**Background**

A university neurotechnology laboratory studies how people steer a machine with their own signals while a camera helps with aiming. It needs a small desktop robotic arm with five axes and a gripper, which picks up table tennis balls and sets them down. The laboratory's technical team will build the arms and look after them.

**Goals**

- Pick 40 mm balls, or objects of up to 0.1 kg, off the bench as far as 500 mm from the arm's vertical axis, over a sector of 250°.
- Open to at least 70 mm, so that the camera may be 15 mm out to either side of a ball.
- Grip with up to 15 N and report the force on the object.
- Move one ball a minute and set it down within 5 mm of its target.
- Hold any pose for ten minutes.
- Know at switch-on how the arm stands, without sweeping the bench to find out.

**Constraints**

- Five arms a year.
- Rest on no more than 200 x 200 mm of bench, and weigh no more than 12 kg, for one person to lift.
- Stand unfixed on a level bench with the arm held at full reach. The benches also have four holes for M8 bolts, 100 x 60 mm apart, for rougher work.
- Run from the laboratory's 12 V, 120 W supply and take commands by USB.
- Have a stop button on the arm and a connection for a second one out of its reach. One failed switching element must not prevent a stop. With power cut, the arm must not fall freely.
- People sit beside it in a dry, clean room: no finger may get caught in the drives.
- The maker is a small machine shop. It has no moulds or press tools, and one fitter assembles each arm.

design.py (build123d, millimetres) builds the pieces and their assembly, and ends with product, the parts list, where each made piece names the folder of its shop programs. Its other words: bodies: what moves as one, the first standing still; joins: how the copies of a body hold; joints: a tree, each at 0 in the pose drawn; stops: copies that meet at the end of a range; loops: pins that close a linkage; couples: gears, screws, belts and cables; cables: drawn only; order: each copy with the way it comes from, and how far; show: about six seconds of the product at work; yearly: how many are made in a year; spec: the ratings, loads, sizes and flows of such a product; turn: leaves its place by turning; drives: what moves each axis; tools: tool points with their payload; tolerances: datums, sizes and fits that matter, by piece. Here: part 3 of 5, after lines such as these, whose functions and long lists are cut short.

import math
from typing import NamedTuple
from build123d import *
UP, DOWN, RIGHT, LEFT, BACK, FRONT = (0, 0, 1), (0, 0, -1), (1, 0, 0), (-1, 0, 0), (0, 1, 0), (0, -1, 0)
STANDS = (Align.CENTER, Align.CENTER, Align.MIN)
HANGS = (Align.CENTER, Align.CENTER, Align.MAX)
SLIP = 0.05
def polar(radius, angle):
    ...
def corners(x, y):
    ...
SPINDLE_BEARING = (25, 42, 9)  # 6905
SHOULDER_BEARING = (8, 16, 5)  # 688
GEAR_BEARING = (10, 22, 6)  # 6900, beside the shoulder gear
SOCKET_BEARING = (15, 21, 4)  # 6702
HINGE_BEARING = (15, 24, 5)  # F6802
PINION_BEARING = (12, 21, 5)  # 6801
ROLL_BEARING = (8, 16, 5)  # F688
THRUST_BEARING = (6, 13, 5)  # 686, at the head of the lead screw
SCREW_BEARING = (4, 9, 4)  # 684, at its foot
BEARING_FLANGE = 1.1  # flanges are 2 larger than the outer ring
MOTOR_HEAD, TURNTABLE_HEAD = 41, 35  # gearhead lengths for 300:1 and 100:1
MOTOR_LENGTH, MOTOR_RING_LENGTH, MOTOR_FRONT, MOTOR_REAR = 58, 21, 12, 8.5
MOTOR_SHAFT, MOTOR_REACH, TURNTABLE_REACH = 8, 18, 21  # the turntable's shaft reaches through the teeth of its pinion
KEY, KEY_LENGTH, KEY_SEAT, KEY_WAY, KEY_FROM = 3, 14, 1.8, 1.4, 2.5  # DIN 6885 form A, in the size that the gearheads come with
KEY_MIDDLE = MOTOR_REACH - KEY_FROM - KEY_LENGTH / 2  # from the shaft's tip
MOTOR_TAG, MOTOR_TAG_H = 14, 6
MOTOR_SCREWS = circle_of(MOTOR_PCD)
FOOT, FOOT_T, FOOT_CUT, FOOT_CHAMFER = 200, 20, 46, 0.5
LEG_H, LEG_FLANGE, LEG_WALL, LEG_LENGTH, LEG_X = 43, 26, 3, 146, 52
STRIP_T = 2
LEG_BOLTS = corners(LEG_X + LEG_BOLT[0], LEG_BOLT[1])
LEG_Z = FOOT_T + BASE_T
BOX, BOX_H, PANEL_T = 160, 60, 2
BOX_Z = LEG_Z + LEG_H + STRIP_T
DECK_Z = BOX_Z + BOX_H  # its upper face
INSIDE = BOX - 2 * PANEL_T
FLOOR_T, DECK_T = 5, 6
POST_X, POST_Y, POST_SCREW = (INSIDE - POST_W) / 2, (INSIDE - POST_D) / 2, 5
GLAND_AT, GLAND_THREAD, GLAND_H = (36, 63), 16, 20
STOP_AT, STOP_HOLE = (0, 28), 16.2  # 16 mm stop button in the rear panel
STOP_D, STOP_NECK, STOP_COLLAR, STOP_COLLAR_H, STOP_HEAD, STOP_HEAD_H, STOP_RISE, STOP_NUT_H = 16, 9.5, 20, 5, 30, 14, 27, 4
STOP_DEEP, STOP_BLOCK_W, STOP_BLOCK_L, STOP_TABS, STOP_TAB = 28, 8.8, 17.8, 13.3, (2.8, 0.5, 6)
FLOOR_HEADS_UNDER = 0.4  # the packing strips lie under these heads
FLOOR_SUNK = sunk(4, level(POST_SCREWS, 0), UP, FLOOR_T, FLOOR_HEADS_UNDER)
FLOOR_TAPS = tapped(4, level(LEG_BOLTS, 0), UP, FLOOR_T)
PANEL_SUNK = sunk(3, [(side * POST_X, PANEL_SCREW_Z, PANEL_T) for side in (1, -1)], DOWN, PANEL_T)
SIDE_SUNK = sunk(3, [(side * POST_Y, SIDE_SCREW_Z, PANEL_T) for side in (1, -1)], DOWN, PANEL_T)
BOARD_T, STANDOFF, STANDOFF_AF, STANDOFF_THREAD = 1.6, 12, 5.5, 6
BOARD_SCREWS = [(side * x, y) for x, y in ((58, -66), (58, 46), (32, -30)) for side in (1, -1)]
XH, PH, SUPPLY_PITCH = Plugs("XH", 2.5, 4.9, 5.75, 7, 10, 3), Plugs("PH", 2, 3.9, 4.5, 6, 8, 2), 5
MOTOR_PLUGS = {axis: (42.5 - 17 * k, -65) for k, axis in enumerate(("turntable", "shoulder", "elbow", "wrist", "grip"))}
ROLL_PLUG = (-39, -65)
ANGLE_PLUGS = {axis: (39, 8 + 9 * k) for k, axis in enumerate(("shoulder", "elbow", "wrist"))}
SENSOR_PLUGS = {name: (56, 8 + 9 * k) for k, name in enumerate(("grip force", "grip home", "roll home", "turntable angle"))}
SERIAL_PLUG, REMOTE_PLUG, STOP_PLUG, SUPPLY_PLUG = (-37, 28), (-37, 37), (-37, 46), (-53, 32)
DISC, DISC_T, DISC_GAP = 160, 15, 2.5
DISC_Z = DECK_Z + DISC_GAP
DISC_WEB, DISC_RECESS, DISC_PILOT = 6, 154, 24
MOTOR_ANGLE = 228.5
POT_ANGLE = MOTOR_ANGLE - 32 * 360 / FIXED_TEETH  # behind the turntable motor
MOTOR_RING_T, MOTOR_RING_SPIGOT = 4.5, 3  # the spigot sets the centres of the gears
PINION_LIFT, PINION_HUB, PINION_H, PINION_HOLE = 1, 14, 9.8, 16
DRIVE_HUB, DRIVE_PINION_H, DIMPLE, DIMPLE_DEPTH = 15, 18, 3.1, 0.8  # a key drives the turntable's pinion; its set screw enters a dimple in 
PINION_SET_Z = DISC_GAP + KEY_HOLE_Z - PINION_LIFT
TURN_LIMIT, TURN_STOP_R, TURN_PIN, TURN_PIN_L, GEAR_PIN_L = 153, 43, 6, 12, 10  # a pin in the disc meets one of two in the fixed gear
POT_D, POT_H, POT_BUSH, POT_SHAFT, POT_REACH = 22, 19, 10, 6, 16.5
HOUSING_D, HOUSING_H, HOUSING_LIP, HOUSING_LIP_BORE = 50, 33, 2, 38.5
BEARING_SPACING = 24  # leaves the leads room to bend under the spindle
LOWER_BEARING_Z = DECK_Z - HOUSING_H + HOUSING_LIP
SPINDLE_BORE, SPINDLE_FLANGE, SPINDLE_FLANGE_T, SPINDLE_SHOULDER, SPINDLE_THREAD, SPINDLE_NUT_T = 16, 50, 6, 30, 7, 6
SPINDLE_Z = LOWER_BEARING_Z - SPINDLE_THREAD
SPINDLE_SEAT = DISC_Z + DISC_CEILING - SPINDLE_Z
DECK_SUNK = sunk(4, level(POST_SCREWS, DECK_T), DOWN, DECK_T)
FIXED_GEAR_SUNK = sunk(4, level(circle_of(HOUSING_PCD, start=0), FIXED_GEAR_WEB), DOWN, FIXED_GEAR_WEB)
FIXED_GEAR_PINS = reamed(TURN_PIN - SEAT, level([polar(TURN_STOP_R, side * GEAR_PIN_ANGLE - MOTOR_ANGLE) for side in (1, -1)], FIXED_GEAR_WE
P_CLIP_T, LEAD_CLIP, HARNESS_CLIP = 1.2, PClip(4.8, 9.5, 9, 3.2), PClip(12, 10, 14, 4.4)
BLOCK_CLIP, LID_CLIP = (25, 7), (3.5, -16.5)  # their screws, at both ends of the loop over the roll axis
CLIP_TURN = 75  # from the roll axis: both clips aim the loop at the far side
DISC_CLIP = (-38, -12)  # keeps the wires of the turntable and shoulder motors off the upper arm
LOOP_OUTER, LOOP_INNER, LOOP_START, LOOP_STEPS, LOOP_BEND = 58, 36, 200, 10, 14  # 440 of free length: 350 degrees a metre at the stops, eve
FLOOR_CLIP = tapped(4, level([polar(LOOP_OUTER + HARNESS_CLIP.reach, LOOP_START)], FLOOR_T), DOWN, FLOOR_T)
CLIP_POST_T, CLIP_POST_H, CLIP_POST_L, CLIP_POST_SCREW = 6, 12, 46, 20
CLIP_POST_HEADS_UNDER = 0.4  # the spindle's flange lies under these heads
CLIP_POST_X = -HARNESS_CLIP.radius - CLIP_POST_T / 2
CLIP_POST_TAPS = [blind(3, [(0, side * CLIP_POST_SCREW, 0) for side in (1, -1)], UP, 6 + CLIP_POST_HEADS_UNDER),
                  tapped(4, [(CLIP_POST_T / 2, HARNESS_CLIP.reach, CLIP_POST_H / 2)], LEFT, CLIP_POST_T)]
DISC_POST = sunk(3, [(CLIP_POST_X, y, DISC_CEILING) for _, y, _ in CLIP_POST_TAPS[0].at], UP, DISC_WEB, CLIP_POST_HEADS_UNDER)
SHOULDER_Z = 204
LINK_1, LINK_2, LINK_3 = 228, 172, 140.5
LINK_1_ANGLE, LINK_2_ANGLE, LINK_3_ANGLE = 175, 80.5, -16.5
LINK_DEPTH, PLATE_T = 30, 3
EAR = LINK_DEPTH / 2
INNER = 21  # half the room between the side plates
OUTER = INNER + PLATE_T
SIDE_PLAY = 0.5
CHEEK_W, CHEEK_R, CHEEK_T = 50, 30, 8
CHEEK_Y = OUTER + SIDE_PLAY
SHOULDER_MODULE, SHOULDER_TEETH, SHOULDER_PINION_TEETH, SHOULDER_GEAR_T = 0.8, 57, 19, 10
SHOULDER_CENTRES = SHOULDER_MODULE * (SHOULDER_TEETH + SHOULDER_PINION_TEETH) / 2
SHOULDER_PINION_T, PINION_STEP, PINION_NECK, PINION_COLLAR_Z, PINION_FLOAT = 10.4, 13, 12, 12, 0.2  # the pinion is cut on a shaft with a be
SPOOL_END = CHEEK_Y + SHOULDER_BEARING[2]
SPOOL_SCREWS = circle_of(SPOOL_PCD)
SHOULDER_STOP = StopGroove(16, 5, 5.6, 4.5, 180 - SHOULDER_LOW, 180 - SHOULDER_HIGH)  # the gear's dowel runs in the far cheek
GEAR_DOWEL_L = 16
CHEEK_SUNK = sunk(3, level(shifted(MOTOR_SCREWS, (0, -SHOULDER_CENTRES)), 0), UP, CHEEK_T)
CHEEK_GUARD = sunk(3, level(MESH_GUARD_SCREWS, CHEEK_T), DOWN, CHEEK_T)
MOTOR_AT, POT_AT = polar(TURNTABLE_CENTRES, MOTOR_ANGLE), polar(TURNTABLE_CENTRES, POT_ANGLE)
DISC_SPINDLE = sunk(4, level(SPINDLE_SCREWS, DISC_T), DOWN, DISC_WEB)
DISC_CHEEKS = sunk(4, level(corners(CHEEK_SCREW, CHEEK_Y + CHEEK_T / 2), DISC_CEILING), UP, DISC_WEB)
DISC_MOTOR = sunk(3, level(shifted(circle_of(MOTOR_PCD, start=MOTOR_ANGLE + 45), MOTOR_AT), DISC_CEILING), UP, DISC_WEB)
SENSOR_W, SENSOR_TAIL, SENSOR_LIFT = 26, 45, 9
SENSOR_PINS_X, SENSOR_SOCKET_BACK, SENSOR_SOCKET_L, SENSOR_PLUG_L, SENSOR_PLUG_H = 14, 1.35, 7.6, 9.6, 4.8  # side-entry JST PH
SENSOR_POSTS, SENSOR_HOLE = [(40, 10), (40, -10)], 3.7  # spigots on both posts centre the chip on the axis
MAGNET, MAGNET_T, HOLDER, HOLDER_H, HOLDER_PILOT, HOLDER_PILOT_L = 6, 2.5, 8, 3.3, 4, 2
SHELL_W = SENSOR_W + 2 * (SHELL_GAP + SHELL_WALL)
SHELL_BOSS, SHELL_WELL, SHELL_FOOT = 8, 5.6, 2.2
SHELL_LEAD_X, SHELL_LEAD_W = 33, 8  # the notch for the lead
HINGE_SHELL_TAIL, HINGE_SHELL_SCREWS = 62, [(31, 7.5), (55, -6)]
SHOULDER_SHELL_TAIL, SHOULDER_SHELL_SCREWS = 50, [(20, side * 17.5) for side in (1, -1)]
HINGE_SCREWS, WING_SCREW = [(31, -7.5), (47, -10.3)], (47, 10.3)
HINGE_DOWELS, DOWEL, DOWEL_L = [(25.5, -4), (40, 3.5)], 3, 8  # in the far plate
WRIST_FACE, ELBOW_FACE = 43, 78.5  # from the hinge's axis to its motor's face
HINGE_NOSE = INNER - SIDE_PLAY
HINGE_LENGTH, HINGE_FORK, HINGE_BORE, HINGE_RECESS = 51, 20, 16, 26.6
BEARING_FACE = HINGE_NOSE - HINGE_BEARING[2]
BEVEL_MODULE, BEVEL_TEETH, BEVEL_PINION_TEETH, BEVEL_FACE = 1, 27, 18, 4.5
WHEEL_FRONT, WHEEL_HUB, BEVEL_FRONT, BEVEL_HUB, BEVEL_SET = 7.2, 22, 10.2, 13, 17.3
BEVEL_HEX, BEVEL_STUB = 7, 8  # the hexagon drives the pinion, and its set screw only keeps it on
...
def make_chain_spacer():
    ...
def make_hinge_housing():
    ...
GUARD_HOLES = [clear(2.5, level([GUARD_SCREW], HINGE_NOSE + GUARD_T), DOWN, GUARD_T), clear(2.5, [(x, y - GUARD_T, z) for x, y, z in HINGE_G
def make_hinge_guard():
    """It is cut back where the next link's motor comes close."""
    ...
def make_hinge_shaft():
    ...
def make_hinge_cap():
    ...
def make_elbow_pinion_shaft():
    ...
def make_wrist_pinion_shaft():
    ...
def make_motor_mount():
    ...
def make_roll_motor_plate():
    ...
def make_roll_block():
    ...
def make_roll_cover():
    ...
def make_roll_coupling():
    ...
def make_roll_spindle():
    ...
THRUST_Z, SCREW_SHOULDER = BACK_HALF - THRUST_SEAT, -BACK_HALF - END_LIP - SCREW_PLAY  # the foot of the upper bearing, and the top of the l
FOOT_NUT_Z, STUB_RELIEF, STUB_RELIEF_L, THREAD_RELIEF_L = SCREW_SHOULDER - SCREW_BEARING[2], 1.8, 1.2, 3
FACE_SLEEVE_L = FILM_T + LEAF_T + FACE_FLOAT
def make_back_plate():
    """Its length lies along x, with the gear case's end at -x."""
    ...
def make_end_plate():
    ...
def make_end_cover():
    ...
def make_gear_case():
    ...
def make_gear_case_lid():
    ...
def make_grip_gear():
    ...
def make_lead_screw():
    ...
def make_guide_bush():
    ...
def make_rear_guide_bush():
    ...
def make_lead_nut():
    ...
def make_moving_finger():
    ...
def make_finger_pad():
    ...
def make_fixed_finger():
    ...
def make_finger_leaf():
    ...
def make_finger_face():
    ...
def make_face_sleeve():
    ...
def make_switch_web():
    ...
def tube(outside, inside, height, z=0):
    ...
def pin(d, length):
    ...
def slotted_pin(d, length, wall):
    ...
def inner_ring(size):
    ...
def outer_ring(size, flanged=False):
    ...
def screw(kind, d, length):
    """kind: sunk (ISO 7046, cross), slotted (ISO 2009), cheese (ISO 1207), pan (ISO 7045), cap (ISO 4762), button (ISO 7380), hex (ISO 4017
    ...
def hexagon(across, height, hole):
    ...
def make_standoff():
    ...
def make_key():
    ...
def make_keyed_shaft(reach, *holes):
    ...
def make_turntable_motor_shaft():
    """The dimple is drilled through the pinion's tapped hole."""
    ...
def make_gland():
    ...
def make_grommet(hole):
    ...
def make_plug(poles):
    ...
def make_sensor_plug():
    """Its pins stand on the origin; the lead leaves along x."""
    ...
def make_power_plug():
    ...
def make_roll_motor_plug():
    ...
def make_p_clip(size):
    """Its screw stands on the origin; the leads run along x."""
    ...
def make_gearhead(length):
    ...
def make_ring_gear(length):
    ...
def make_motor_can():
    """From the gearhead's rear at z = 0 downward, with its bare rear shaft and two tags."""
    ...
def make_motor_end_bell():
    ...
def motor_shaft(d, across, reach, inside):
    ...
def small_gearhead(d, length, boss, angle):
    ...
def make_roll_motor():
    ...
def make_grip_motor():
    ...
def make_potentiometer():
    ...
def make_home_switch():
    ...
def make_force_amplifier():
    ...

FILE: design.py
def bevel_gear(teeth, mate, hole, front, hub):
    """The cone's apex is the origin. hub: the line (radius, z) from the back cone to the bore."""
    cone, pitch_point = math.atan2(teeth, mate), Vector(teeth, 0, mate) * BEVEL_MODULE / 2
    outward, toe = Vector(math.cos(cone), 0, -math.sin(cone)), 1 - BEVEL_FACE / pitch_point.length

    def on_back_cone(height, share=1):
        point = (pitch_point + outward * height * BEVEL_MODULE) * share
        return point.X, point.Z

    virtual = teeth / math.cos(cone)
    gap = Pos(-BEVEL_MODULE * virtual / 2, 0) * tooth_gap(BEVEL_MODULE, virtual).face()
    heel = Plane(origin=pitch_point, x_dir=outward, z_dir=pitch_point) * gap
    cutter = Solid.make_loft([scale(heel, share, about=(0, 0, 0), mode=Mode.PRIVATE).wires()[0] for share in (0.9 * toe, 1.04)], ruled=True)
    back = on_back_cone(-2)
    with BuildPart() as gear:
        with BuildSketch(Plane.XZ):
            Polygon((hole / 2, front), (on_back_cone(-1.4, toe)[0], front), on_back_cone(1, toe), on_back_cone(1), back, (hub[0][0], back[1]), *hub, (hole / 2, hub[-1][1]), align=None)
        revolve(axis=Axis.Z)
        with PolarLocations(0, teeth, 180 / teeth):
            add(cutter, mode=Mode.SUBTRACT)
    return gear.part


def make_bevel_pinion():
    blank = bevel_gear(BEVEL_PINION_TEETH, BEVEL_TEETH, BEVEL_HEX - 1, BEVEL_FRONT, [(BEVEL_HUB / 2, HINGE_FORK)])
    with BuildPart() as pinion:
        add(blank)
        extrude(hex_outline(BEVEL_HEX), HINGE_FORK, UP, mode=Mode.SUBTRACT)
        bore(3, (0, 0, BEVEL_SET), BEVEL_HUB / 2, RIGHT)
    return pinion.part


def make_bevel_wheel():
    hole, hub_end = HINGE_BEARING[0] + 0.02, BEARING_FACE - 0.3
    blank = bevel_gear(BEVEL_TEETH, BEVEL_PINION_TEETH, hole, WHEEL_FRONT, [(WHEEL_HUB / 2, hub_end), (CAP_BOSS / 2, hub_end), (CAP_BOSS / 2, BEARING_FACE)])
    with BuildPart() as wheel:
        add(blank)
        seat(hole, (0, 0, WHEEL_FRONT), BEARING_FACE - WHEEL_FRONT)
        bore(CROSS_PIN, (-WHEEL_HUB / 2, 0, CROSS_PIN_Z), WHEEL_HUB, RIGHT)
    return wheel.part


def make_chain_link(bored):
    """Inner cheeks with pins at the origin, outer cheeks with eyes one pitch on, two crossbars between."""
    half, middle = CHAIN_H / 2, CHAIN_PITCH / 2
    bar = CHAIN_PITCH - CHAIN_H - 1
    with BuildPart() as link:
        with Locations((middle, 0)):
            Box(bar, CHAIN_H, CHAIN_W)
            Box(bar, CHAIN_H - 2 * CHAIN_WALL, CHAIN_INSIDE, mode=Mode.SUBTRACT)
        with BuildSketch(Plane.XY.offset(CHAIN_INSIDE / 2), Plane.XY.offset(-CHAIN_INSIDE / 2 - CHAIN_WALL)):
            Circle(half)
            Rectangle(middle, CHAIN_H, align=(Align.MIN, Align.CENTER))
        extrude(amount=CHAIN_WALL)
        with BuildSketch(Plane.XY.offset(CHAIN_INSIDE / 2), Plane.XY.offset(-CHAIN_W / 2)):
            Circle(CHAIN_PIN / 2 - 0.1)
        extrude(amount=(CHAIN_W - CHAIN_INSIDE) / 2)
        with BuildSketch(Plane.XY.offset(CHAIN_W / 2 - CHAIN_WALL), Plane.XY.offset(-CHAIN_W / 2)):
            with Locations((CHAIN_PITCH, 0)):
                Circle(half)
                Rectangle(middle, CHAIN_H, align=(Align.MAX, Align.CENTER))
                Circle(CHAIN_PIN / 2, mode=Mode.SUBTRACT)
        extrude(amount=CHAIN_WALL)
        if bored:
            Hole(CHAIN_SLEEVE / 2 + SLIP)
            bore(CHAIN_KEY_HOLE, (0, 0, 0), CHAIN_W)
    return link.part


def make_stop_body():
    with BuildPart() as body:
        Cylinder(STOP_COLLAR / 2, STOP_COLLAR_H, align=STANDS)
        fillet(body.edges().group_by(Axis.Z)[-1], 1.2)
        Cylinder(STOP_D / 2, STOP_NECK, align=HANGS)
        bore(2 * (0.41 * STOP_D + 0.15), (0, 0, 0), STOP_COLLAR_H)  # the head's stem slides here
    return body.part


def make_stop_head():
    with BuildPart() as head:
        with Locations((0, 0, STOP_RISE)):
            Cylinder(STOP_HEAD / 2, STOP_HEAD_H, align=HANGS)
        fillet(head.edges().group_by(Axis.Z)[-1], STOP_HEAD_H / 2)
        fillet(head.edges().group_by(Axis.Z)[0], 1.5)
        with Locations((0, 0, STOP_COLLAR_H - 0.8)):
            Cylinder(0.41 * STOP_D, STOP_RISE - STOP_COLLAR_H - 2, align=STANDS)
        with BuildSketch(Plane.XY.offset(STOP_RISE)):  # arrows that show the way to turn
            for angle in (0, 120, 240):
                SlotArc(CenterArc((0, 0), 0.19 * STOP_HEAD, angle, 60), 0.035 * STOP_HEAD)
                with Locations(Location(polar(0.19 * STOP_HEAD, angle), angle + 30)):
                    RegularPolygon(0.07 * STOP_HEAD, 3)
        extrude(amount=-0.7, mode=Mode.SUBTRACT)
    return head.part


def make_stop_nut():
    with BuildPart() as nut:
        with Locations((0, 0, -PANEL_T - STOP_NUT_H / 2)):
            Cylinder(STOP_COLLAR / 2, STOP_NUT_H)
            with PolarLocations(STOP_COLLAR / 2, 12):
                Cylinder(1, STOP_NUT_H, mode=Mode.SUBTRACT)
        Hole(STOP_D / 2)
    return nut.part


def make_stop_contacts():
    with BuildPart() as contacts:
        with Locations((0, 0, -STOP_NECK)):
            Box(STOP_COLLAR, STOP_COLLAR, 6, align=HANGS)
        fillet(contacts.edges().filter_by(Axis.Z), 2)
        with Locations((0, 0, -STOP_DEEP)):
            with GridLocations(STOP_BLOCK_W, 0, 2, 1):
                Box(STOP_BLOCK_W - 0.3, STOP_BLOCK_L, STOP_DEEP - STOP_NECK - 6, align=STANDS)
            with GridLocations(STOP_BLOCK_W, STOP_TABS, 2, 2):
                Box(*STOP_TAB, align=HANGS)
    return contacts.part


def lead_plug(size):
    with BuildPart() as plug:
        Box(*size, align=STANDS)
        fillet(plug.edges().filter_by(Axis.X), 2)
    return plug.part

# Screws: kind, thread, length
SCREWS = {
    "Leg bolt": ("hex", 5, 16), "Leg screw": ("button", 4, 10), "Floor screw": ("sunk", 4, 16), "Deck screw": ("sunk", 4, 16), "Panel screw": ("sunk", 3, 8),
    "Controller screw": ("cap", 3, 6), "Fixed gear screw": ("sunk", 4, 20), "Spindle screw": ("sunk", 4, 12), "Cheek screw": ("sunk", 4, 16),
    "Turntable motor screw": ("sunk", 3, 16), "Shoulder motor screw": ("sunk", 3, 14), "Pinion set screw": ("set", 3, 4), "Mesh guard screw": ("sunk", 3, 14), "Spool end screw": ("cap", 4, 8),
    "Spool near screw": ("sunk", 3, 10), "Spool far screw": ("sunk", 3, 20), "Mount screw": ("sunk", 3, 8), "Elbow motor screw": ("cap", 3, 16),
    "Wrist motor screw": ("cap", 3, 30), "Housing screw": ("sunk", 3, 8), "Wing screw": ("sunk", 3, 6), "Guard screw": ("cheese", 2.5, 5),
    "Bevel set screw": ("set", 3, 4), "Cap outer screw": ("sunk", 2.5, 6), "Cap inner screw": ("slotted", 2.5, 12),
    "Sensor screw": ("pan", 2.5, 6), "Clamp screw": ("sunk", 2.5, 6), "Clip screw": ("cheese", 2, 5), "Chain screw": ("cap", CHAIN_SCREW, 8),
    "Roll motor screw": ("sunk", 3, 10), "Block screw": ("cap", 3, 12), "Hand plate screw": ("slotted", 2.5, 8), "Coupling screw": ("cap", 2.5, 10),
    "Cover screw": ("cheese", 2.5, 5), "Flange screw": ("sunk", 3, 10), "End plate screw": ("sunk", 2, 12), "End cover screw": ("sunk", 2.5, 6),
    "Finger root screw": ("sunk", 2.5, 10), "Grip motor screw": ("sunk", 3, 8), "Gear set screw": ("set", 3, 4), "Case screw": ("cap", 2.5, 20),
    "Lid screw": ("pan", 2.5, 12), "Finger leaf screw": ("pan", 2.5, 5), "Amplifier screw": ("pan", 2, 4), "Web screw": ("sunk", 2, 8), "Lead clip screw": ("pan", 3, 6),
    "Harness clip screw": ("cap", 4, 6), "Clip post screw": ("sunk", 3, 12), "Sensor cap screw": ("pan", 2.5, 5), "Face screw": ("pan", 2, 5)}
SET_SCREW = 4


def mesh_angle(angle, line, teeth, mate):
    """How the mate stands when a gear stands at `angle` and the mate lies toward `line`."""
    return line + 180 + 180 / mate + (line - angle) * teeth / mate


def set_screw_on(across, d, z):
    return aim((across - d / 2 + SET_SCREW, 0, z), RIGHT)


# Places
WORLD = Location()
FLIP = Rot(180, 0, 0)
LEGS = [Rot(0, 0, turn) * Pos(LEG_X, 0, LEG_Z) for turn in (0, 180)]
FLOOR, DECK, TURNTABLE = Pos(0, 0, BOX_Z), Pos(0, 0, DECK_Z - DECK_T), Pos(0, 0, DISC_Z)
FRONT_PANEL, RIGHT_PANEL, REAR_PANEL, LEFT_PANEL = (Rot(0, 0, turn) * Pos(0, -INSIDE / 2, BOX_Z) * SIDE for turn in (0, 90, 180, 270))
STOP_BUTTON = REAR_PANEL * Pos(*STOP_AT, PANEL_T)
CONTROLLER = Pos(0, 0, DECK_Z - DECK_T - STANDOFF) * Rot(0, 180, 0)
SPINDLE_BEARINGS = [Pos(0, 0, LOWER_BEARING_Z + k * BEARING_SPACING) for k in (0, 1)]
FIXED_GEAR = Pos(0, 0, DECK_Z) * Rot(0, 0, MOTOR_ANGLE)
TURNTABLE_MOTOR = Pos(*MOTOR_AT, DISC_Z + DISC_T + MOTOR_RING_T) * Rot(0, 0, MOTOR_ANGLE) * FLIP
TURNTABLE_CAN = TURNTABLE_MOTOR * Pos(0, 0, -TURNTABLE_HEAD) * Rot(0, 0, 45)
TURNTABLE_SHAFT = TURNTABLE_MOTOR * Rot(0, 0, 180)
TURNTABLE_PINION = Pos(*MOTOR_AT, DECK_Z + PINION_LIFT) * Rot(0, 0, MOTOR_ANGLE + 180)
CLIP_POST = Pos(CLIP_POST_X, 0, DISC_Z + DISC_T)
HARNESS_CLIPS = [FLOOR * Pos(*FLOOR_CLIP.at[0]) * Rot(0, 0, LOOP_START + 90), CLIP_POST * aim(CLIP_POST_TAPS[1].at[0], RIGHT, UP)]
POT = Pos(*POT_AT, DISC_Z + DISC_T) * Rot(0, 0, POT_ANGLE)
POT_PINION = Pos(*POT_AT, DECK_Z + PINION_LIFT) * Rot(0, 0, POT_ANGLE + 180)
NEAR_CHEEK, FAR_CHEEK = SHOULDER * Pos(0, 0, CHEEK_Y), SHOULDER * Rot(0, 180, 0) * Pos(0, 0, CHEEK_Y)
SHOULDER_DRIVE = SHOULDER * Pos(0, -SHOULDER_CENTRES)
SHOULDER_MOTOR = SHOULDER_DRIVE * aim((0, 0, CHEEK_Y + CHEEK_T), DOWN, FRONT)
SHOULDER_PINION = SHOULDER_DRIVE * Rot(0, 0, mesh_angle(LINK_1_ANGLE, 270, SHOULDER_TEETH, SHOULDER_PINION_TEETH))
NEAR, FAR = Pos(0, 0, INNER), Pos(0, 0, -OUTER)
HINGES = [ELBOW, WRIST]
PINIONS = [hinge * aim((0, 0, 0), RIGHT, FRONT) for hinge in HINGES]
PINNED = [ELBOW * Rot(0, 0, ELBOW_PIN), WRIST * Rot(0, 0, WRIST_PIN)]
CAPS = [shaft * side * Pos(0, 0, OUTER) for shaft in PINNED for side in (WORLD, FLIP)]
PINION_BEARINGS = [*(place * Pos(0, 0, HINGE_FORK) for place in PINIONS), SHOULDER_DRIVE * Pos(0, 0, SHOULDER_PINION_END)]
HINGE_BEARINGS = [hinge * side * Pos(0, 0, -HINGE_NOSE) for hinge in HINGES for side in (FLIP, WORLD)]
ARM_MOTORS = [SHOULDER_MOTOR, ELBOW * aim((ELBOW_FACE, 0, 0), LEFT, FRONT), WRIST * aim((WRIST_FACE, 0, 0), LEFT, FRONT)]
ARM_CANS = [motor * Pos(0, 0, -MOTOR_HEAD) for motor in ARM_MOTORS]
ARM_SHAFTS = [SHOULDER_PINION * Pos(0, 0, CHEEK_Y + CHEEK_T) * FLIP, *ARM_MOTORS[1:]]
KEYS = [shaft * Pos(MOTOR_SHAFT / 2 - KEY_SEAT, 0, reach - KEY_MIDDLE) for shaft, reach in (*((shaft, MOTOR_REACH) for shaft in ARM_SHAFTS), (TURNTABLE_SHAFT, TURNTABLE_REACH))]
MOUNT = ELBOW * aim((ELBOW_FACE - MOUNT_T, 0, 0), RIGHT, UP)
SENSOR_FACES = [SHOULDER * Rot(0, 0, -90) * Pos(0, 0, -CHEEK_Y - CHEEK_T), ELBOW * FAR, WRIST * FAR]
SENSORS = [face * Pos(0, 0, -SENSOR_LIFT - BOARD_T) for face in SENSOR_FACES]
SENSOR_SOCKETS = [sensor * Pos(SENSOR_PINS_X, 0) * FLIP for sensor in SENSORS]
SHELL_SCREWS = [face * Pos(*at, -SHELL_FOOT) * FLIP for face, screws in zip(SENSOR_FACES, (SHOULDER_SHELL_SCREWS, HINGE_SHELL_SCREWS, HINGE_SHELL_SCREWS)) for at in screws]
CLAMP, CLIP = LINKS[1] * Pos(*CLAMP_AT, OUTER), LINKS[1] * Pos(CLIP_X, EAR, INNER + PLATE_T / 2)
CHAIN_STUDS = [LINKS[link] * Pos(*point, OUTER) for link, points in ANCHORS.items() for point in points]
ROLL_PLATE = LINKS[3] * aim((BLOCK_X - ROLL_PLATE_T, 0, 0), RIGHT, DOWN)
BLOCK = LINKS[3] * Pos(BLOCK_X, 0)
ROLL_SOCKET = ROLL_PLATE * Pos(ROLL_PLUG_R, 0, ROLL_BOARD_Z + BOARD_T)
ROLL = BLOCK * aim((0, 0, 0), RIGHT, FRONT)
ROLL_DRIVE = ROLL * Rot(0, 0, 180)  # the coupling's screw looks toward the cover
ROLL_BEARINGS = [ROLL * Pos(0, 0, BLOCK_ROOM_L - BEARING_FLANGE), ROLL * Pos(0, 0, BLOCK_L + BEARING_FLANGE) * FLIP]
BACK_PLATE, WEB = GRIPPER * aim((0, 0, 0), RIGHT, DOWN), GRIPPER * Pos(0, BACK_W / 2 + WEB_T) * SIDE
HOME_SWITCHES = [LINKS[3] * aim((LINK_3 - HOME_GAP, 0, HOME_Z), RIGHT), GRIPPER * aim((WEB_HOME[0], FINGER_W / 2 + HOME_GAP, WEB_HOME[1]), FRONT)]
HOME_NUTS = [BLOCK * aim((BLOCK_L, 0, HOME_Z), RIGHT, BACK), WEB * Pos(*WEB_HOME) * FLIP]
END_COVER, CASE, ROOT = (GRIPPER * Pos(0, 0, z) for z in (-BACK_HALF - END_T - END_COVER_T, BACK_HALF, ROOT_Z))
CARRIAGE, SCREW_AXIS, GRIP_MOTOR = GRIPPER * Pos(0, 0, CARRIAGE_Z), GRIPPER * Pos(SCREW_X, 0), CASE * Pos(*GRIP_MOTOR_AT)
GRIP_SHAFT = GRIP_MOTOR * Rot(0, 0, mesh_angle(0, 270, GRIP_TEETH, GRIP_TEETH))
GRIP_GEARS = [GRIP_SHAFT * Pos(0, 0, GRIP_GEAR_Z - BACK_HALF), SCREW_AXIS * Pos(0, 0, GRIP_GEAR_Z)]
SCREW_FOOT_AT, SCREW_HEAD_AT = (SCREW_AXIS * Pos(0, 0, z) for z in (FOOT_NUT_Z, THRUST_Z))
P_CLIPS = [BLOCK * aim((BLOCK_CLIP[0], EAR, BLOCK_CLIP[1]), BACK, LEFT) * Rot(0, 0, -CLIP_TURN), CASE * Pos(*LID_CLIP, CASE_T + LID_T) * Rot(0, 0, 180 - CLIP_TURN),
           TURNTABLE * Pos(*DISC_CLIP, DISC_T) * Rot(0, 0, -90)]
AMPLIFIER = ROOT * Pos(FORCE_X, 0, BLADE_Z + BLADE_T)
GRIPPER_SOCKET = WEB * Pos(*GRIPPER_PLUG_AT) * Rot(0, 180, 0)
OUTSIDE_PLUGS = [Pos(40, 135), Pos(30, 155), Pos(30, 175)]  # on the bench behind the base
SUPPLY_END, SERIAL_END, REMOTE_END = (22, 16, 8), (36, 16, 8), (28, 14, 8)


def on_board(point):
    return CONTROLLER * Pos(*point, BOARD_T)


def through_plates(link, points, sides=(1, -1)):
    return [LINKS[link] * aim((x, y, side * OUTER), (0, 0, side)) for side in sides for x, y in points]


if __name__ == "__main__":
    bolt = {name: screw(*size) for name, size in SCREWS.items()}
    leg, strip, post, side_panel, standoff = make_leg(), make_packing_strip(), make_post(), make_side_panel(), make_standoff()
    two_pole, three_pole, four_pole, six_pole = (make_plug(poles) for poles in (2, 3, 4, 6))
    sensor_board, sensor_spacer, magnet, holder = make_sensor_board(), make_sensor_spacer(), tube(MAGNET, 0, MAGNET_T), make_magnet_holder()
    gearhead, ring_gear, can, end_bell = make_gearhead(MOTOR_HEAD), make_ring_gear(MOTOR_HEAD), make_motor_can(), make_motor_end_bell()
    keyed_shaft, key, small_shaft = make_keyed_shaft(MOTOR_REACH), make_key(), motor_shaft(SMALL_SHAFT, SMALL_FLAT, SMALL_REACH, SMALL_THREAD)
    housing, hinge_shaft, cap, bevel_pinion, bevel_wheel = make_hinge_housing(), make_hinge_shaft(), make_hinge_cap(), make_bevel_pinion(), make_bevel_wheel()
    guard, cross_pin, dowel, cap_dowel = make_hinge_guard(), slotted_pin(CROSS_PIN, CROSS_PIN_L, CROSS_PIN_WALL), pin(DOWEL, DOWEL_L), pin(CAP_DOWEL, DOWEL_L)
    chain_link, anchor_link, chain_spacer = make_chain_link(False), make_chain_link(True), make_chain_spacer()
    home_switch, grip_gear, p_clip, small_grommet = make_home_switch(), make_grip_gear(), make_p_clip(LEAD_CLIP), make_grommet(ANGLE_HOLE)
    harness_clip, sensor_plug, hinge_sensor_cap, face_sleeve = make_p_clip(HARNESS_CLIP), make_sensor_plug(), make_hinge_sensor_cap(), make_face_sleeve()
    assembly = Compound(children=[
        make_foot_plate(),  # Foot plate-1
        Pos(0, 0, FOOT_T) * make_base_plate(),  # Base plate-1
        *[place * leg for place in LEGS],  # Leg
        *[place * Pos(0, 0, LEG_H) * strip for place in LEGS],  # Packing strip
        *[Pos(*at, LEG_Z + LEG_WALL) * bolt["Leg bolt"] for at in LEG_BOLTS],  # Leg bolt
        *[FLOOR * at * bolt["Leg screw"] for at in mouths(FLOOR_TAPS, STRIP_T + LEG_WALL)],  # Leg screw
        FLOOR * make_floor(),  # Floor-1
        *[Pos(x, y, BOX_Z + FLOOR_T) * Rot(0, 0, 0 if y > 0 else 180) * post for x, y in corners(POST_X, POST_Y)],  # Post
        *[FLOOR * at * bolt["Floor screw"] for at in mouths(FLOOR_SUNK, -FLOOR_HEADS_UNDER)],  # Floor screw
        FLOOR * Pos(*GLAND_AT, FLOOR_T) * make_gland(),  # Cable gland-1
        DECK * make_deck(),  # Deck-1
        *[DECK * at * bolt["Deck screw"] for at in mouths(DECK_SUNK)],  # Deck screw
        FRONT_PANEL * make_front_panel(),  # Front panel-1
        REAR_PANEL * make_rear_panel(),  # Rear panel-1
        *[place * side_panel for place in (RIGHT_PANEL, LEFT_PANEL)],  # Side panel
        *[place * at * bolt["Panel screw"] for place in (FRONT_PANEL, REAR_PANEL) for at in mouths(PANEL_SUNK)],  # Panel screw
        *[place * at * bolt["Panel screw"] for place in (RIGHT_PANEL, LEFT_PANEL) for at in mouths(SIDE_SUNK)],  # Panel screw
        STOP_BUTTON * make_stop_body(),  # Stop button body-1
        STOP_BUTTON * make_stop_head(),  # Stop button head-1
        STOP_BUTTON * make_stop_nut(),  # Stop button nut-1
        STOP_BUTTON * make_stop_contacts(),  # Stop button contacts-1
        *[DECK * Pos(*at) * FLIP * standoff for at in BOARD_SCREWS],  # Standoff
        CONTROLLER * make_controller_board(),  # Controller board-1
        *[on_board(at) * bolt["Controller screw"] for at in BOARD_SCREWS],  # Controller screw
        *[on_board(at) * two_pole for at in MOTOR_PLUGS.values()],  # Two-pole plug
        *[on_board(at) * three_pole for at in (*SENSOR_PLUGS.values(), SERIAL_PLUG)],  # Three-pole plug
        *[on_board(at) * four_pole for at in (STOP_PLUG, REMOTE_PLUG)],  # Four-pole plug
        *[on_board(at) * six_pole for at in (ROLL_PLUG, *ANGLE_PLUGS.values())],  # Six-pole plug
        on_board(SUPPLY_PLUG) * make_power_plug(),  # Power plug-1
        OUTSIDE_PLUGS[0] * lead_plug(SUPPLY_END),  # Supply lead plug-1
        OUTSIDE_PLUGS[1] * lead_plug(SERIAL_END),  # USB serial plug-1
        OUTSIDE_PLUGS[2] * lead_plug(REMOTE_END),  # Remote stop plug-1

        Pos(0, 0, DECK_Z - HOUSING_H) * make_bearing_housing(),  # Bearing housing-1
        *[place * outer_ring(SPINDLE_BEARING) for place in SPINDLE_BEARINGS],  # Spindle bearing outer
        *[place * inner_ring(SPINDLE_BEARING) for place in SPINDLE_BEARINGS],  # Spindle bearing inner
        SPINDLE_BEARINGS[0] * Pos(0, 0, SPINDLE_BEARING[2]) * make_bearing_spacer(),  # Bearing spacer-1
        SPINDLE_BEARINGS[0] * Pos(0, 0, SPINDLE_BEARING[2]) * make_spindle_sleeve(),  # Spindle sleeve-1
        FIXED_GEAR * make_fixed_gear(),  # Fixed gear-1
        *[FIXED_GEAR * at * bolt["Fixed gear screw"] for at in mouths(FIXED_GEAR_SUNK)],  # Fixed gear screw
        *[FIXED_GEAR * Pos(x, y) * pin(TURN_PIN, GEAR_PIN_L) for x, y, _ in FIXED_GEAR_PINS.at],  # Gear stop pin
        Pos(0, 0, SPINDLE_Z) * make_spindle(),  # Spindle-1
        Pos(0, 0, LOWER_BEARING_Z - SPINDLE_NUT_T) * hexagon(30, SPINDLE_NUT_T, SPINDLE_BEARING[0]),  # Spindle nut-1
        TURNTABLE * make_turntable(),  # Turntable-1
        *[TURNTABLE * at * bolt["Spindle screw"] for at in mouths(DISC_SPINDLE)],  # Spindle screw
        TURNTABLE * Pos(-TURN_STOP_R, 0, DISC_T - TURN_PIN_L) * pin(TURN_PIN, TURN_PIN_L),  # Turntable stop pin-1
        CLIP_POST * make_clip_post(),  # Clip post-1
        *[TURNTABLE * at * bolt["Clip post screw"] for at in mouths(DISC_POST, -CLIP_POST_HEADS_UNDER)],  # Clip post screw
        *[place * harness_clip for place in HARNESS_CLIPS],  # Harness clip
        *[place * Pos(0, 0, 2 * P_CLIP_T) * bolt["Harness clip screw"] for place in HARNESS_CLIPS],  # Harness clip screw
        TURNTABLE_MOTOR * make_motor_ring(),  # Motor ring-1
        TURNTABLE_MOTOR * make_gearhead(TURNTABLE_HEAD),  # Turntable gearhead-1
        TURNTABLE_MOTOR * make_ring_gear(TURNTABLE_HEAD),  # Turntable gearhead ring-1
        TURNTABLE_CAN * can,  # Turntable motor-1
        TURNTABLE_CAN * end_bell,  # Turntable motor end-1
        TURNTABLE_SHAFT * make_turntable_motor_shaft(),  # Turntable motor shaft-1
        *[TURNTABLE * at * bolt["Turntable motor screw"] for at in mouths(DISC_MOTOR)],  # Turntable motor screw
        TURNTABLE_PINION * make_turntable_pinion(),  # Turntable pinion-1
        TURNTABLE_PINION * Rot(0, 0, 180) * set_screw_on(MOTOR_SHAFT - DIMPLE_DEPTH, MOTOR_SHAFT, PINION_SET_Z) * bolt["Pinion set screw"],  # Pinion set screw-1
        POT * make_potentiometer(),  # Potentiometer-1
        POT * Rot(0, 180, 0) * motor_shaft(POT_SHAFT, POT_SHAFT - 0.5, POT_REACH, 4),  # Potentiometer shaft-1
        POT_PINION * make_potentiometer_pinion(),  # Potentiometer pinion-1
        POT_PINION * set_screw_on(POT_SHAFT - 0.5, POT_SHAFT, PINION_SET_Z) * bolt["Pinion set screw"],  # Pinion set screw-2

        NEAR_CHEEK * make_near_cheek(),  # Near cheek-1
        FAR_CHEEK * make_far_cheek(),  # Far cheek-1
        *[TURNTABLE * at * bolt["Cheek screw"] for at in mouths(DISC_CHEEKS)],  # Cheek screw
        NEAR_CHEEK * outer_ring(SHOULDER_BEARING),  # Shoulder bearing outer-1
        NEAR_CHEEK * inner_ring(SHOULDER_BEARING),  # Shoulder bearing inner-1
        FAR_CHEEK * outer_ring(GEAR_BEARING),  # Gear bearing outer-1
        FAR_CHEEK * inner_ring(GEAR_BEARING),  # Gear bearing inner-1
        SHOULDER_DRIVE * Pos(0, 0, CHEEK_Y - PINION_FLOAT) * outer_ring(SOCKET_BEARING),  # Socket bearing outer-1
        SHOULDER_DRIVE * Pos(0, 0, CHEEK_Y - PINION_FLOAT) * inner_ring(SOCKET_BEARING),  # Socket bearing inner-1
        SHOULDER * Pos(0, 0, -CHEEK_Y) * make_mesh_guard(),  # Mesh guard-1
        *[FAR_CHEEK * at * bolt["Mesh guard screw"] for at in mouths(CHEEK_GUARD)],  # Mesh guard screw
        *[place * gearhead for place in ARM_MOTORS],  # Arm gearhead
        *[place * ring_gear for place in ARM_MOTORS],  # Arm gearhead ring
        *[place * can for place in ARM_CANS],  # Arm motor
        *[place * end_bell for place in ARM_CANS],  # Arm motor end
        *[place * keyed_shaft for place in ARM_SHAFTS],  # Arm motor shaft
        *[place * key for place in KEYS],  # Key
        *[NEAR_CHEEK * at * bolt["Shoulder motor screw"] for at in mouths(CHEEK_SUNK)],  # Shoulder motor screw
        SHOULDER_PINION * make_shoulder_pinion(),  # Shoulder pinion-1
        LINKS[1] * make_shoulder_spool(),  # Shoulder spool-1
        LINKS[1] * Pos(0, 0, -INNER) * make_shoulder_gear(),  # Shoulder gear-1
        LINKS[1] * Pos(SHOULDER_STOP.radius, 0, SIDE_PLAY - CHEEK_Y - SHOULDER_STOP.depth) * pin(SHOULDER_STOP.pin, GEAR_DOWEL_L),  # Gear dowel-1
        LINKS[1] * Pos(0, 0, SPOOL_END) * tube(9, 4.3, 0.8),  # Spool washer-1
        LINKS[1] * Pos(0, 0, SPOOL_END + 0.8) * bolt["Spool end screw"],  # Spool end screw-1
        LINKS[1] * Pos(0, 0, -SPOOL_TAIL) * magnet,  # Magnet-1
        LINKS[1] * NEAR * make_upper_arm_near_plate(),  # Upper arm near plate-1
        LINKS[1] * FAR * make_upper_arm_far_plate(),  # Upper arm far plate-1
        *[at * bolt["Spool near screw"] for at in through_plates(1, SPOOL_SCREWS, [1])],  # Spool near screw
        *[at * bolt["Spool far screw"] for at in through_plates(1, SPOOL_SCREWS, [-1])],  # Spool far screw
        MOUNT * make_motor_mount(),  # Motor mount-1
        *[MOUNT * at * bolt["Elbow motor screw"] for at in mouths(MOUNT_HOLES)],  # Elbow motor screw
        *[at * bolt["Mount screw"] for at in through_plates(1, from_hinge(LINK_1, MOUNT_SCREWS))],  # Mount screw
        CLAMP * make_wire_clamp(),  # Wire clamp-1
        *[CLAMP * at * bolt["Clamp screw"] for at in mouths(CLAMP_SUNK)],  # Clamp screw
        CLIP * make_bundle_clip(),  # Bundle clip-1
        *[CLIP * aim((x, CLIP_T, 0), BACK) * bolt["Clip screw"] for x in CLIP_SCREWS],  # Clip screw

        *[hinge * housing for hinge in HINGES],  # Hinge housing
        *[hinge * aim((*HINGE_SCREWS[0], side * OUTER), (0, 0, side)) * bolt["Housing screw"] for hinge in HINGES for side in (1, -1)],  # Housing screw
        *[hinge * aim((*HINGE_SCREWS[1], side * OUTER), (0, 0, side)) * bolt["Wing screw"] for hinge in HINGES for side in (1, -1)],  # Wing screw
        *[hinge * aim((*WING_SCREW, side * OUTER), (0, 0, side)) * bolt["Wing screw"] for hinge, side in ((ELBOW, -1), (WRIST, 1), (WRIST, -1))],  # Wing screw
        *[hinge * Pos(*at, -OUTER) * dowel for hinge, points in ((ELBOW, MOUNT_DOWELS + HINGE_DOWELS), (WRIST, HINGE_DOWELS)) for at in points],  # Plate dowel
        *[hinge * guard for hinge in HINGES],  # Hinge guard
        *[hinge * at * bolt["Guard screw"] for hinge in HINGES for holes in GUARD_HOLES for at in mouths(holes)],  # Guard screw
        *[WRIST * aim((HINGE_FORK, y, z), LEFT) * bolt["Wrist motor screw"] for y, z in MOTOR_SCREWS],  # Wrist motor screw

        *[place * outer_ring(PINION_BEARING) for place in PINION_BEARINGS],  # Pinion bearing outer
        *[place * inner_ring(PINION_BEARING) for place in PINION_BEARINGS],  # Pinion bearing inner
        PINIONS[0] * make_elbow_pinion_shaft(),  # Elbow pinion shaft-1
        PINIONS[1] * make_wrist_pinion_shaft(),  # Wrist pinion shaft-1
        *[place * bevel_pinion for place in PINIONS],  # Bevel pinion
        *[place * set_screw_on(BEVEL_HEX - 0.01, BEVEL_HEX, BEVEL_SET) * bolt["Bevel set screw"] for place in PINIONS],  # Bevel set screw
        *[place * FLIP * bevel_wheel for place in PINNED],  # Bevel wheel
        *[place * hinge_shaft for place in PINNED],  # Hinge shaft
        *[place * aim((0, 0, -CROSS_PIN_Z), RIGHT, UP) * cross_pin for place in PINNED],  # Cross pin
        *[place * Pos(*at, HINGE_SHAFT_END - OUTER + CAP_DOWEL_OUT - DOWEL_L) * cap_dowel for place in CAPS for at in CAP_DOWELS],  # Cap dowel
        *[place * outer_ring(HINGE_BEARING, True) for place in HINGE_BEARINGS],  # Hinge bearing outer
        *[place * inner_ring(HINGE_BEARING) for place in HINGE_BEARINGS],  # Hinge bearing inner
        *[place * cap for place in CAPS],  # Hinge cap
        *[place * at * bolt["Cap outer screw"] for place in CAPS for at in mouths(CAP_OUTER)],  # Cap outer screw
        *[place * at * bolt["Cap inner screw"] for place in CAPS for at in mouths(CAP_INNER)],  # Cap inner screw
        *[place * Pos(0, 0, CAP_T) * holder for place in CAPS[1::2]],  # Magnet holder
        *[place * Pos(0, 0, CAP_T + HOLDER_H - MAGNET_T) * magnet for place in CAPS[1::2]],  # Magnet
        LINKS[2] * NEAR * make_forearm_near_plate(),  # Forearm near plate-1
        LINKS[2] * FAR * make_forearm_far_plate(),  # Forearm far plate-1
        *[place * sensor_board for place in SENSORS],  # Sensor board
        *[place * sensor_plug for place in SENSOR_SOCKETS],  # Sensor plug
        *[place * Pos(*at, BOARD_T + SENSOR_LIFT) * FLIP * sensor_spacer for place in SENSORS for at in SENSOR_POSTS],  # Sensor spacer
        *[place * Pos(*at) * FLIP * bolt["Sensor screw"] for place in SENSORS for at in SENSOR_POSTS],  # Sensor screw
        SENSOR_FACES[0] * make_shoulder_sensor_cap(),  # Shoulder sensor cap-1
        *[face * hinge_sensor_cap for face in SENSOR_FACES[1:]],  # Hinge sensor cap
        *[place * bolt["Sensor cap screw"] for place in SHELL_SCREWS],  # Sensor cap screw

        LINKS[3] * NEAR * make_hand_near_plate(),  # Hand near plate-1
        LINKS[3] * FAR * make_hand_far_plate(),  # Hand far plate-1
        ROLL_PLATE * make_roll_motor_plate(),  # Roll motor plate-1
        *[ROLL_PLATE * at * bolt["Hand plate screw"] for holes in ROLL_PLATE_TAPS for at in mouths(holes, PLATE_T)],  # Hand plate screw
        ROLL_PLATE * small_gearhead(ROLL_MOTOR, ROLL_HEAD, ROLL_BOSS, 0),  # Roll gearhead-1
        ROLL_PLATE * make_roll_motor(),  # Roll motor-1
        ROLL_SOCKET * make_roll_motor_plug(),  # Roll motor plug-1
        ROLL_DRIVE * Pos(0, 0, -ROLL_PLATE_T) * small_shaft,  # Roll motor shaft-1
        *[ROLL_PLATE * at * bolt["Roll motor screw"] for at in mouths(ROLL_PLATE_HOLES[0])],  # Roll motor screw
        BLOCK * make_roll_block(),  # Roll block-1
        *[ROLL_PLATE * Pos(*at) * FLIP * bolt["Block screw"] for at in BLOCK_SCREWS],  # Block screw
        BLOCK * Pos(0, -EAR) * SIDE * make_roll_cover(),  # Roll cover-1
        *[BLOCK * at * bolt["Cover screw"] for at in mouths(BLOCK_HOLES["under"][0], COVER_T)],  # Cover screw
        *[place * outer_ring(ROLL_BEARING, True) for place in ROLL_BEARINGS],  # Roll bearing outer
        *[place * inner_ring(ROLL_BEARING) for place in ROLL_BEARINGS],  # Roll bearing inner
        ROLL_DRIVE * Pos(0, 0, COUPLING_GAP) * make_roll_coupling(),  # Roll coupling-1
        ROLL_DRIVE * Pos(0, 0, COUPLING_GAP) * mouths(JAW_HOLES[0])[0] * bolt["Coupling screw"],  # Coupling screw-1
        ROLL * aim((0, 0, ROLL_PIN_Z), RIGHT, UP) * slotted_pin(ROLL_PIN, ROLL_PIN_L, ROLL_PIN_WALL),  # Coupling pin-1
        ROLL * Pos(0, 0, LINK_3 - BLOCK_X) * make_roll_spindle(),  # Roll spindle-1
        ROLL * Pos(0, ROLL_STOP.radius, BLOCK_L - ROLL_STOP.depth + SIDE_PLAY) * dowel,  # Roll stop pin-1
        *[place * home_switch for place in HOME_SWITCHES],  # Home switch
        *[place * hexagon(8, 2.5, HOME) for place in HOME_NUTS],  # Home switch nut

        BACK_PLATE * make_back_plate(),  # Back plate-1
        *[BACK_PLATE * at * bolt["Flange screw"] for at in mouths(BACK_SUNK)],  # Flange screw
        END_COVER * Pos(0, 0, END_COVER_T) * make_end_plate(),  # End plate-1
        END_COVER * make_end_cover(),  # End cover-1
        *[END_COVER * at * bolt["End plate screw"] for at in mouths(END_COVER_SUNK[0])],  # End plate screw
        *[END_COVER * at * bolt["End cover screw"] for at in mouths(END_COVER_SUNK[1])],  # End cover screw
        *[GRIPPER * Pos(*at, -BACK_HALF - END_T) * pin(ROD, ROD_L) for at in RODS],  # Guide rod
        SCREW_HEAD_AT * outer_ring(THRUST_BEARING),  # Thrust bearing outer-1
        SCREW_HEAD_AT * inner_ring(THRUST_BEARING),  # Thrust bearing inner-1
        SCREW_FOOT_AT * outer_ring(SCREW_BEARING),  # Screw bearing outer-1
        SCREW_FOOT_AT * inner_ring(SCREW_BEARING),  # Screw bearing inner-1
        SCREW_FOOT_AT * FLIP * hexagon(2 * SCREW_STUB, SCREW_STUB / 2, SCREW_STUB),  # Foot nut-1
        SCREW_AXIS * make_lead_screw(),  # Lead screw-1
        CARRIAGE * make_moving_finger(),  # Moving finger-1
        CARRIAGE * Pos(*RODS[0], -BUSH_FLANGE_T) * make_guide_bush(),  # Guide bush-1
        CARRIAGE * Pos(*RODS[1], -BUSH_FLANGE_T) * make_rear_guide_bush(),  # Rear guide bush-1
        CARRIAGE * Pos(*RODS[1], CARRIAGE_T) * Rot(0, 0, 30) * hexagon(BUSH_NUT, BUSH_NUT_T, BUSH),  # Bush nut-1
        CARRIAGE * Pos(SCREW_X, 0, -NUT_FLANGE_T) * make_lead_nut(),  # Lead nut-1
        CARRIAGE * Pos(PAD_X, 0, CARRIAGE_T) * make_finger_pad(),  # Finger pad-1
        ROOT * make_fixed_finger(),  # Fixed finger-1
        ROOT * Pos(0, 0, FACE_T + FILM_T) * make_finger_leaf(),  # Finger leaf-1
        *[ROOT * Pos(*at, BLADE_Z + BLADE_T) * bolt["Finger leaf screw"] for at in STACK_SCREWS],  # Finger leaf screw
        *[ROOT * Pos(*at, FACE_T) * tube(FILM, 0, FILM_T) for at in FILMS],  # Force pad
        ROOT * make_finger_face(),  # Finger face-1
        *[ROOT * Pos(*at, FACE_T) * face_sleeve for at in FACE_SCREWS],  # Face sleeve
        *[ROOT * Pos(*at, FACE_T + FACE_SLEEVE_L) * bolt["Face screw"] for at in FACE_SCREWS],  # Face screw
        AMPLIFIER * make_force_amplifier(),  # Force amplifier-1
        *[ROOT * Pos(*at, BLADE_Z + BLADE_T + FORCE_FOOT[1]) * bolt["Amplifier screw"] for at in FORCE_SCREWS],  # Amplifier screw
        CASE * make_gear_case(),  # Gear case-1
        *[CASE * at * bolt["Finger root screw"] for at in mouths(CASE_ROOT)],  # Finger root screw
        GRIP_MOTOR * small_gearhead(GRIP_HEAD, GRIP_HEAD_L, GRIP_BOSS, 90),  # Grip gearhead-1
        GRIP_MOTOR * make_grip_motor(),  # Grip motor-1
        GRIP_SHAFT * small_shaft,  # Grip motor shaft-1
        *[CASE * at * bolt["Grip motor screw"] for at in mouths(CASE_MOTOR)],  # Grip motor screw
        *[place * grip_gear for place in GRIP_GEARS],  # Grip gear
        *[place * set_screw_on(SMALL_FLAT, SMALL_SHAFT, GRIP_SET_Z) * bolt["Gear set screw"] for place in GRIP_GEARS],  # Gear set screw
        CASE * Pos(0, 0, CASE_T) * make_gear_case_lid(),  # Gear case lid-1
        *[CASE * Pos(*at, CASE_T + LID_T) * bolt["Case screw"] for at in BACK_SCREWS],  # Case screw
        *[CASE * Pos(*at, CASE_T + LID_T) * bolt["Lid screw"] for at in LID_SCREWS],  # Lid screw
        WEB * make_switch_web(),  # Switch web-1
        *[WEB * at * bolt["Web screw"] for at in mouths(WEB_SUNK)],  # Web screw
        GRIPPER_SOCKET * lead_plug(GRIPPER_PLUG),  # Gripper plug-1

        *[LINKS[link] * NEAR * Pos(*at) * make_grommet(LEAD_HOLE) for link, at in LEAD_HOLES.items()],  # Grommet
        *[place * small_grommet for place in (ELBOW * NEAR * Pos(*ELBOW_LEAD), ELBOW * FAR * Pos(*ELBOW_LEAD), WRIST * NEAR * Pos(*WRIST_LEAD))],  # Small grommet
        Pos(0, 0, SPINDLE_Z) * tube(SPINDLE_BORE - SLIP, SPINDLE_BORE - 3 * LINING, SPINDLE_SEAT + DISC_WEB),  # Spindle lining-1
        ROLL_PLATE * Pos(-HOME_Z - 1, 0) * tube(HOME_LEAD + 0.1, HOME_LEAD - 3 * LINING, ROLL_PLATE_T + POCKET_FROM),  # Lead lining-1
        *[place * p_clip for place in P_CLIPS],  # Lead clip
        *[place * Pos(0, 0, 2 * P_CLIP_T) * bolt["Lead clip screw"] for place in P_CLIPS],  # Lead clip screw
        *[place * chain_link for k, place in enumerate(CHAIN) if k not in CHAIN_DRILLED],  # Chain link
        *[CHAIN[k] * anchor_link for k in CHAIN_DRILLED],  # Chain anchor link
        *[place * chain_spacer for place in CHAIN_STUDS],  # Chain spacer
        *[place * Pos(0, 0, CHAIN_SPACER + CHAIN_SLEEVE_L) * bolt["Chain screw"] for place in CHAIN_STUDS],  # Chain screw
    ])


def spot(frame, point=(0, 0, 0)):
    return [round(v, 3) for v in (frame * Pos(*point)).position]


def way(frame, direction):
    return [round(v, 5) for v in (frame * Pos(*direction)).position - frame.position]


def one(*names, n=1):
    return [f"{name}-{n}" for name in names]


def many(name, last, first=1):
    return [f"{name}-{k}" for k in range(first, last + 1)]


def share(name, each, n):
    """The n-th lot of `each` copies."""
    return many(name, each * n, each * (n - 1) + 1)


def chain_copy(k):
    return f"Chain anchor link-{CHAIN_DRILLED.index(k) + 1}" if k in CHAIN_DRILLED else f"Chain link-{k + 1 - sum(a < k for a in CHAIN_DRILLED)}"


CHAIN_SPANS = {"upper arm": range(CHAIN_ANCHORS[1][-1], CHAIN_ANCHORS[2][0]), "forearm": range(CHAIN_ANCHORS[2][-1], CHAIN_ANCHORS[3][0])}
CHAIN_FREE = [k for span in CHAIN_SPANS.values() for k in span]
CHAIN_BODIES = [f"chain {k + 1}" if k in CHAIN_FREE else "upper arm" if k < CHAIN_FREE[0] else "hand" for k in range(len(CHAIN))]


# The harness. Each lead keeps its own lane (toward the fold, away from the viewer) from the spindle outward.
def station(body, frame, point, heading, across):
    return body, frame * Plane(origin=point, x_dir=heading, z_dir=Vector(heading).cross(Vector(across))).location


SPOOL_WRAP, WAIST_Z = 16, SHOULDER_GEAR_T / 2  # the bundle lies over the spool's waist, and unwinds as the arm rises
BELLY = [(40, 26, 0), (70, 26.5, 0)]
LOOP_Z = BOX_Z + FLOOR_T + HARNESS_CLIP.radius


def in_box(x, y, heading, z=LOOP_Z):
    return station("base", WORLD, (x, y, z), (*polar(1, heading), 0), (*polar(1, heading + 90), 0))


FRONT_WAY = [in_box(-24, -60, 180)]
SIDE_WAY = [in_box(-72, -32, 270, LOOP_Z + 13), in_box(-59, -48, 0, LOOP_Z + 5)]
SPIRAL = [in_box(*polar(LOOP_OUTER + (LOOP_INNER - LOOP_OUTER) * k / LOOP_STEPS, angle), angle - 95) for k in range(1, LOOP_STEPS + 1) for angle in [LOOP_START - 360 * k / LOOP_STEPS]]
TWIST_LOOP = [*(station("base", HARNESS_CLIPS[0], (x, HARNESS_CLIP.reach, HARNESS_CLIP.radius), LEFT, FRONT) for x in (14, -HARNESS_CLIP.width / 2)), *SPIRAL,
              in_box(-LOOP_BEND, 2 * LOOP_BEND, 0), in_box(0, LOOP_BEND, 270), station("base", WORLD, (0, 0, LOOP_Z + LOOP_BEND), UP, RIGHT),
              *(station("turntable", WORLD, (0, 0, DISC_Z + DISC_T + z), UP, RIGHT) for z in (0, CLIP_POST_H - 1))]
# In the twist loop the four thick leads lie in the middle, and the others round them
LAY = {"roll": polar(1.7, 40), "shoulder angle": polar(2.2, 140), "elbow angle": polar(2.2, 220), "wrist angle": polar(2.2, 300),
       **{name: polar(4.5, angle) for name, angle in (("grip force", 42), ("grip home", 71), ("roll home", 100), ("turntable angle", 130))},
       **{(axis, pole): polar(4.5, 169 + 48 * k + 24 * pole) for k, axis in enumerate(("turntable", "shoulder", "grip", "elbow", "wrist")) for pole in (-0.5, 0.5)}}
TRUNK = [*(station("turntable", WORLD, (SPOOL_WRAP + out, -WAIST_Z, SHOULDER_Z - drop), UP, RIGHT) for out, drop in ((2, SHOULDER_CENTRES - 8), (0, 4))),
         station("upper arm", LINKS[1], (0, -SPOOL_WRAP, WAIST_Z), RIGHT, FRONT),
         station("upper arm", LINKS[1], (19, 4, WAIST_Z), (0.28, 0.96, 0), (0.96, -0.28, 0)), *(station("upper arm", LINKS[1], point, RIGHT, FRONT) for point in BELLY),
         station("upper arm", LINKS[1], (91, 22, INNER), UP, FRONT), station("upper arm", LINKS[1], (101, 10, CHAIN_Z), (0.6, -0.8, 0), (-0.8, -0.6, 0)),
         *((body, place * Pos(CHAIN_PITCH / 2, 0) * FLIP) for body, place in zip(CHAIN_BODIES, CHAIN))]
TO_DISC, TO_SPOOL, TO_BELLY, TO_CLIP, TO_CHAIN, TO_FOREARM, TO_HAND, TO_END = 0, 3, 4, 7, 8, 16, 23, len(TRUNK)


def free(body, frame, *points, by=(0, 0, 0)):
    return [[body, spot(frame, Vector(p) + Vector(by))] for p in points]


def fixed(body, frame, point, direction):
    return [[body, spot(frame, point), way(frame, direction)]]


def in_lane(stations, lane=(0, 0)):
    return [point for body, place in stations for point in fixed(body, place, (0, *lane), RIGHT)]


def trunk(lane, first, last):
    return in_lane(TRUNK[first:last], lane)


def from_controller(lead, lane=(0, 0), stations=TO_DISC):
    """Down from its plug, round the twist loop, up the spindle and along the trunk. lead: its name, or a motor's and a pole."""
    plugs = {"roll": ROLL_PLUG, **SENSOR_PLUGS, **{f"{axis} angle": at for axis, at in ANGLE_PLUGS.items()}}
    plug, tip = (plugs[lead], (0, 0, PH.height)) if lead in plugs else (MOTOR_PLUGS[lead[0]], (lead[1] * XH.pitch, 0, XH.height))
    start = fixed("base", on_board(plug), tip, UP)
    x, y, z = start[0][1]
    way_in = [in_box(x, y - 9, 270, z - 9)] if y > 0 else [in_box(x - 16, -60, 180)] * (x > 0)
    gather = SIDE_WAY if y > 0 else FRONT_WAY * (x > -15)
    return start + in_lane(way_in, (0, 0) if y > 0 else LAY[lead]) + in_lane(gather + TWIST_LOOP, LAY[lead]) + trunk(lane, 0, stations)


def cable(d, colour, *legs):
    points = [point for leg in legs for point in leg]
    for k, point in enumerate(points):
        if len(point) == 2:
            near = [Vector(p[1]) for p in points[max(k - 1, 0):k + 2]]
            points[k] = [*point, [round(v, 4) for v in sum(((b - a).normalized() for a, b in zip(near, near[1:])), Vector()).normalized()]]
    return {"d": d, "finish": f"{colour} plastic", "through": points}


def tag(body, can, side):
    return fixed(body, can, (0, side * MOTOR_TAG, -MOTOR_LENGTH - MOTOR_TAG_H), UP)


def past_cheek(k):
    """Over the post, through the clip on the disc, and up between the near cheek and the turntable motor; these wires cross no joint but the first."""
    across, up = (0.9 * (1 - 2 * (k % 2)), 0.9 * (1 - 2 * (k // 2)))
    return (free("turntable", WORLD, (-13, 1, 166), (-24, 3, 162), by=(0, across, up))
            + [p for x in (-1, 1) for p in fixed("turntable", P_CLIPS[2], (x * LEAD_CLIP.width / 2, LEAD_CLIP.reach - across, LEAD_CLIP.radius + up), RIGHT)]
            + free("turntable", WORLD, (-27.5, -27.5, 163), (-27, -29.2, 180), (-27.5, -29.2, 200 - 2 * k), by=(-across, up, 0)) + free("turntable", WORLD, (-26.3, -33.6, 213 - 2 * k)))


def under_clamp(k):
    """Round the near plate's edge, under the wire clamp and down to the clip, all on link 1."""
    x, y, z = 45 - 2 * k, CLAMP_AT[1] + 1.9 * (1.5 - k), OUTER + CLAMP_GROOVE_H / 2
    return (free("upper arm", LINKS[1], (x - 10, 19, 13), (x - 1, 18, INNER + 2), (x, 10, z + 0.4)) + [p for at in (56, 77) for p in fixed("upper arm", LINKS[1], (at, y, z), RIGHT)]
            + free("upper arm", LINKS[1], (82.5 + 1.5 * k, y + 5, 28), (85 + k, 14, 31), (92, 20 - k, 33)))


def to_sensor(body, k):
    return fixed(body, SENSOR_SOCKETS[k], (SENSOR_PLUG_L - SENSOR_SOCKET_BACK, 0, SENSOR_PLUG_H / 2), LEFT)


def into_cap(body, k):
    """Through the notch in the side of a sensor cap."""
    return fixed(body, SENSOR_FACES[k], (SHELL_LEAD_X, -SHELL_W / 2 + 1, -12.8), BACK) + to_sensor(body, k)


def into_link(body, link, lane, by):
    x, y = LEAD_HOLES[link]
    return free(body, LINKS[link], (x - 9, y + 0.5, CHAIN_Z - lane[1] / 2)) + [p for z in (OUTER + 4, INNER) for p in fixed(body, LINKS[link], (x + by[0], y + by[1], z), DOWN)]


# The loop over the roll axis is a wide bow on the far side, which rolls round the link as the gripper turns
ROLL_LOOP, ROLL_LOOP_STEPS = [(99, 28, -35), (85, 46, -86), (91, 65, -103), (111, 85, -102), (125, 91, -90)], 14
FINGER_LOOP = [(24, -10, 73), (38, -3, 83), (56, 0, 94), (77, 0, 94), (90, 0, 86), (84, 0, 75)]
WRIST_WIRES = {1: [(62, -15, 17), (65.6, -17.7, 17), (62.5, -22, 17), (56.6, -20, 17), (51, -13, 17.5), (40, -11, 18), (30, -10, 18), (26, -6, 15.5)],
               -1: [(54.5, -14, 16.5), (46, -21, 9), (38, -26, 0), (34, -20, -11), (31, -12.5, -17), (26.5, -7, -16)]}  # 2 clear of the elbow housing at full fold
TAPED = [(-10, -45, 227), (-14, -45, 243), (-20, -45, 254)]
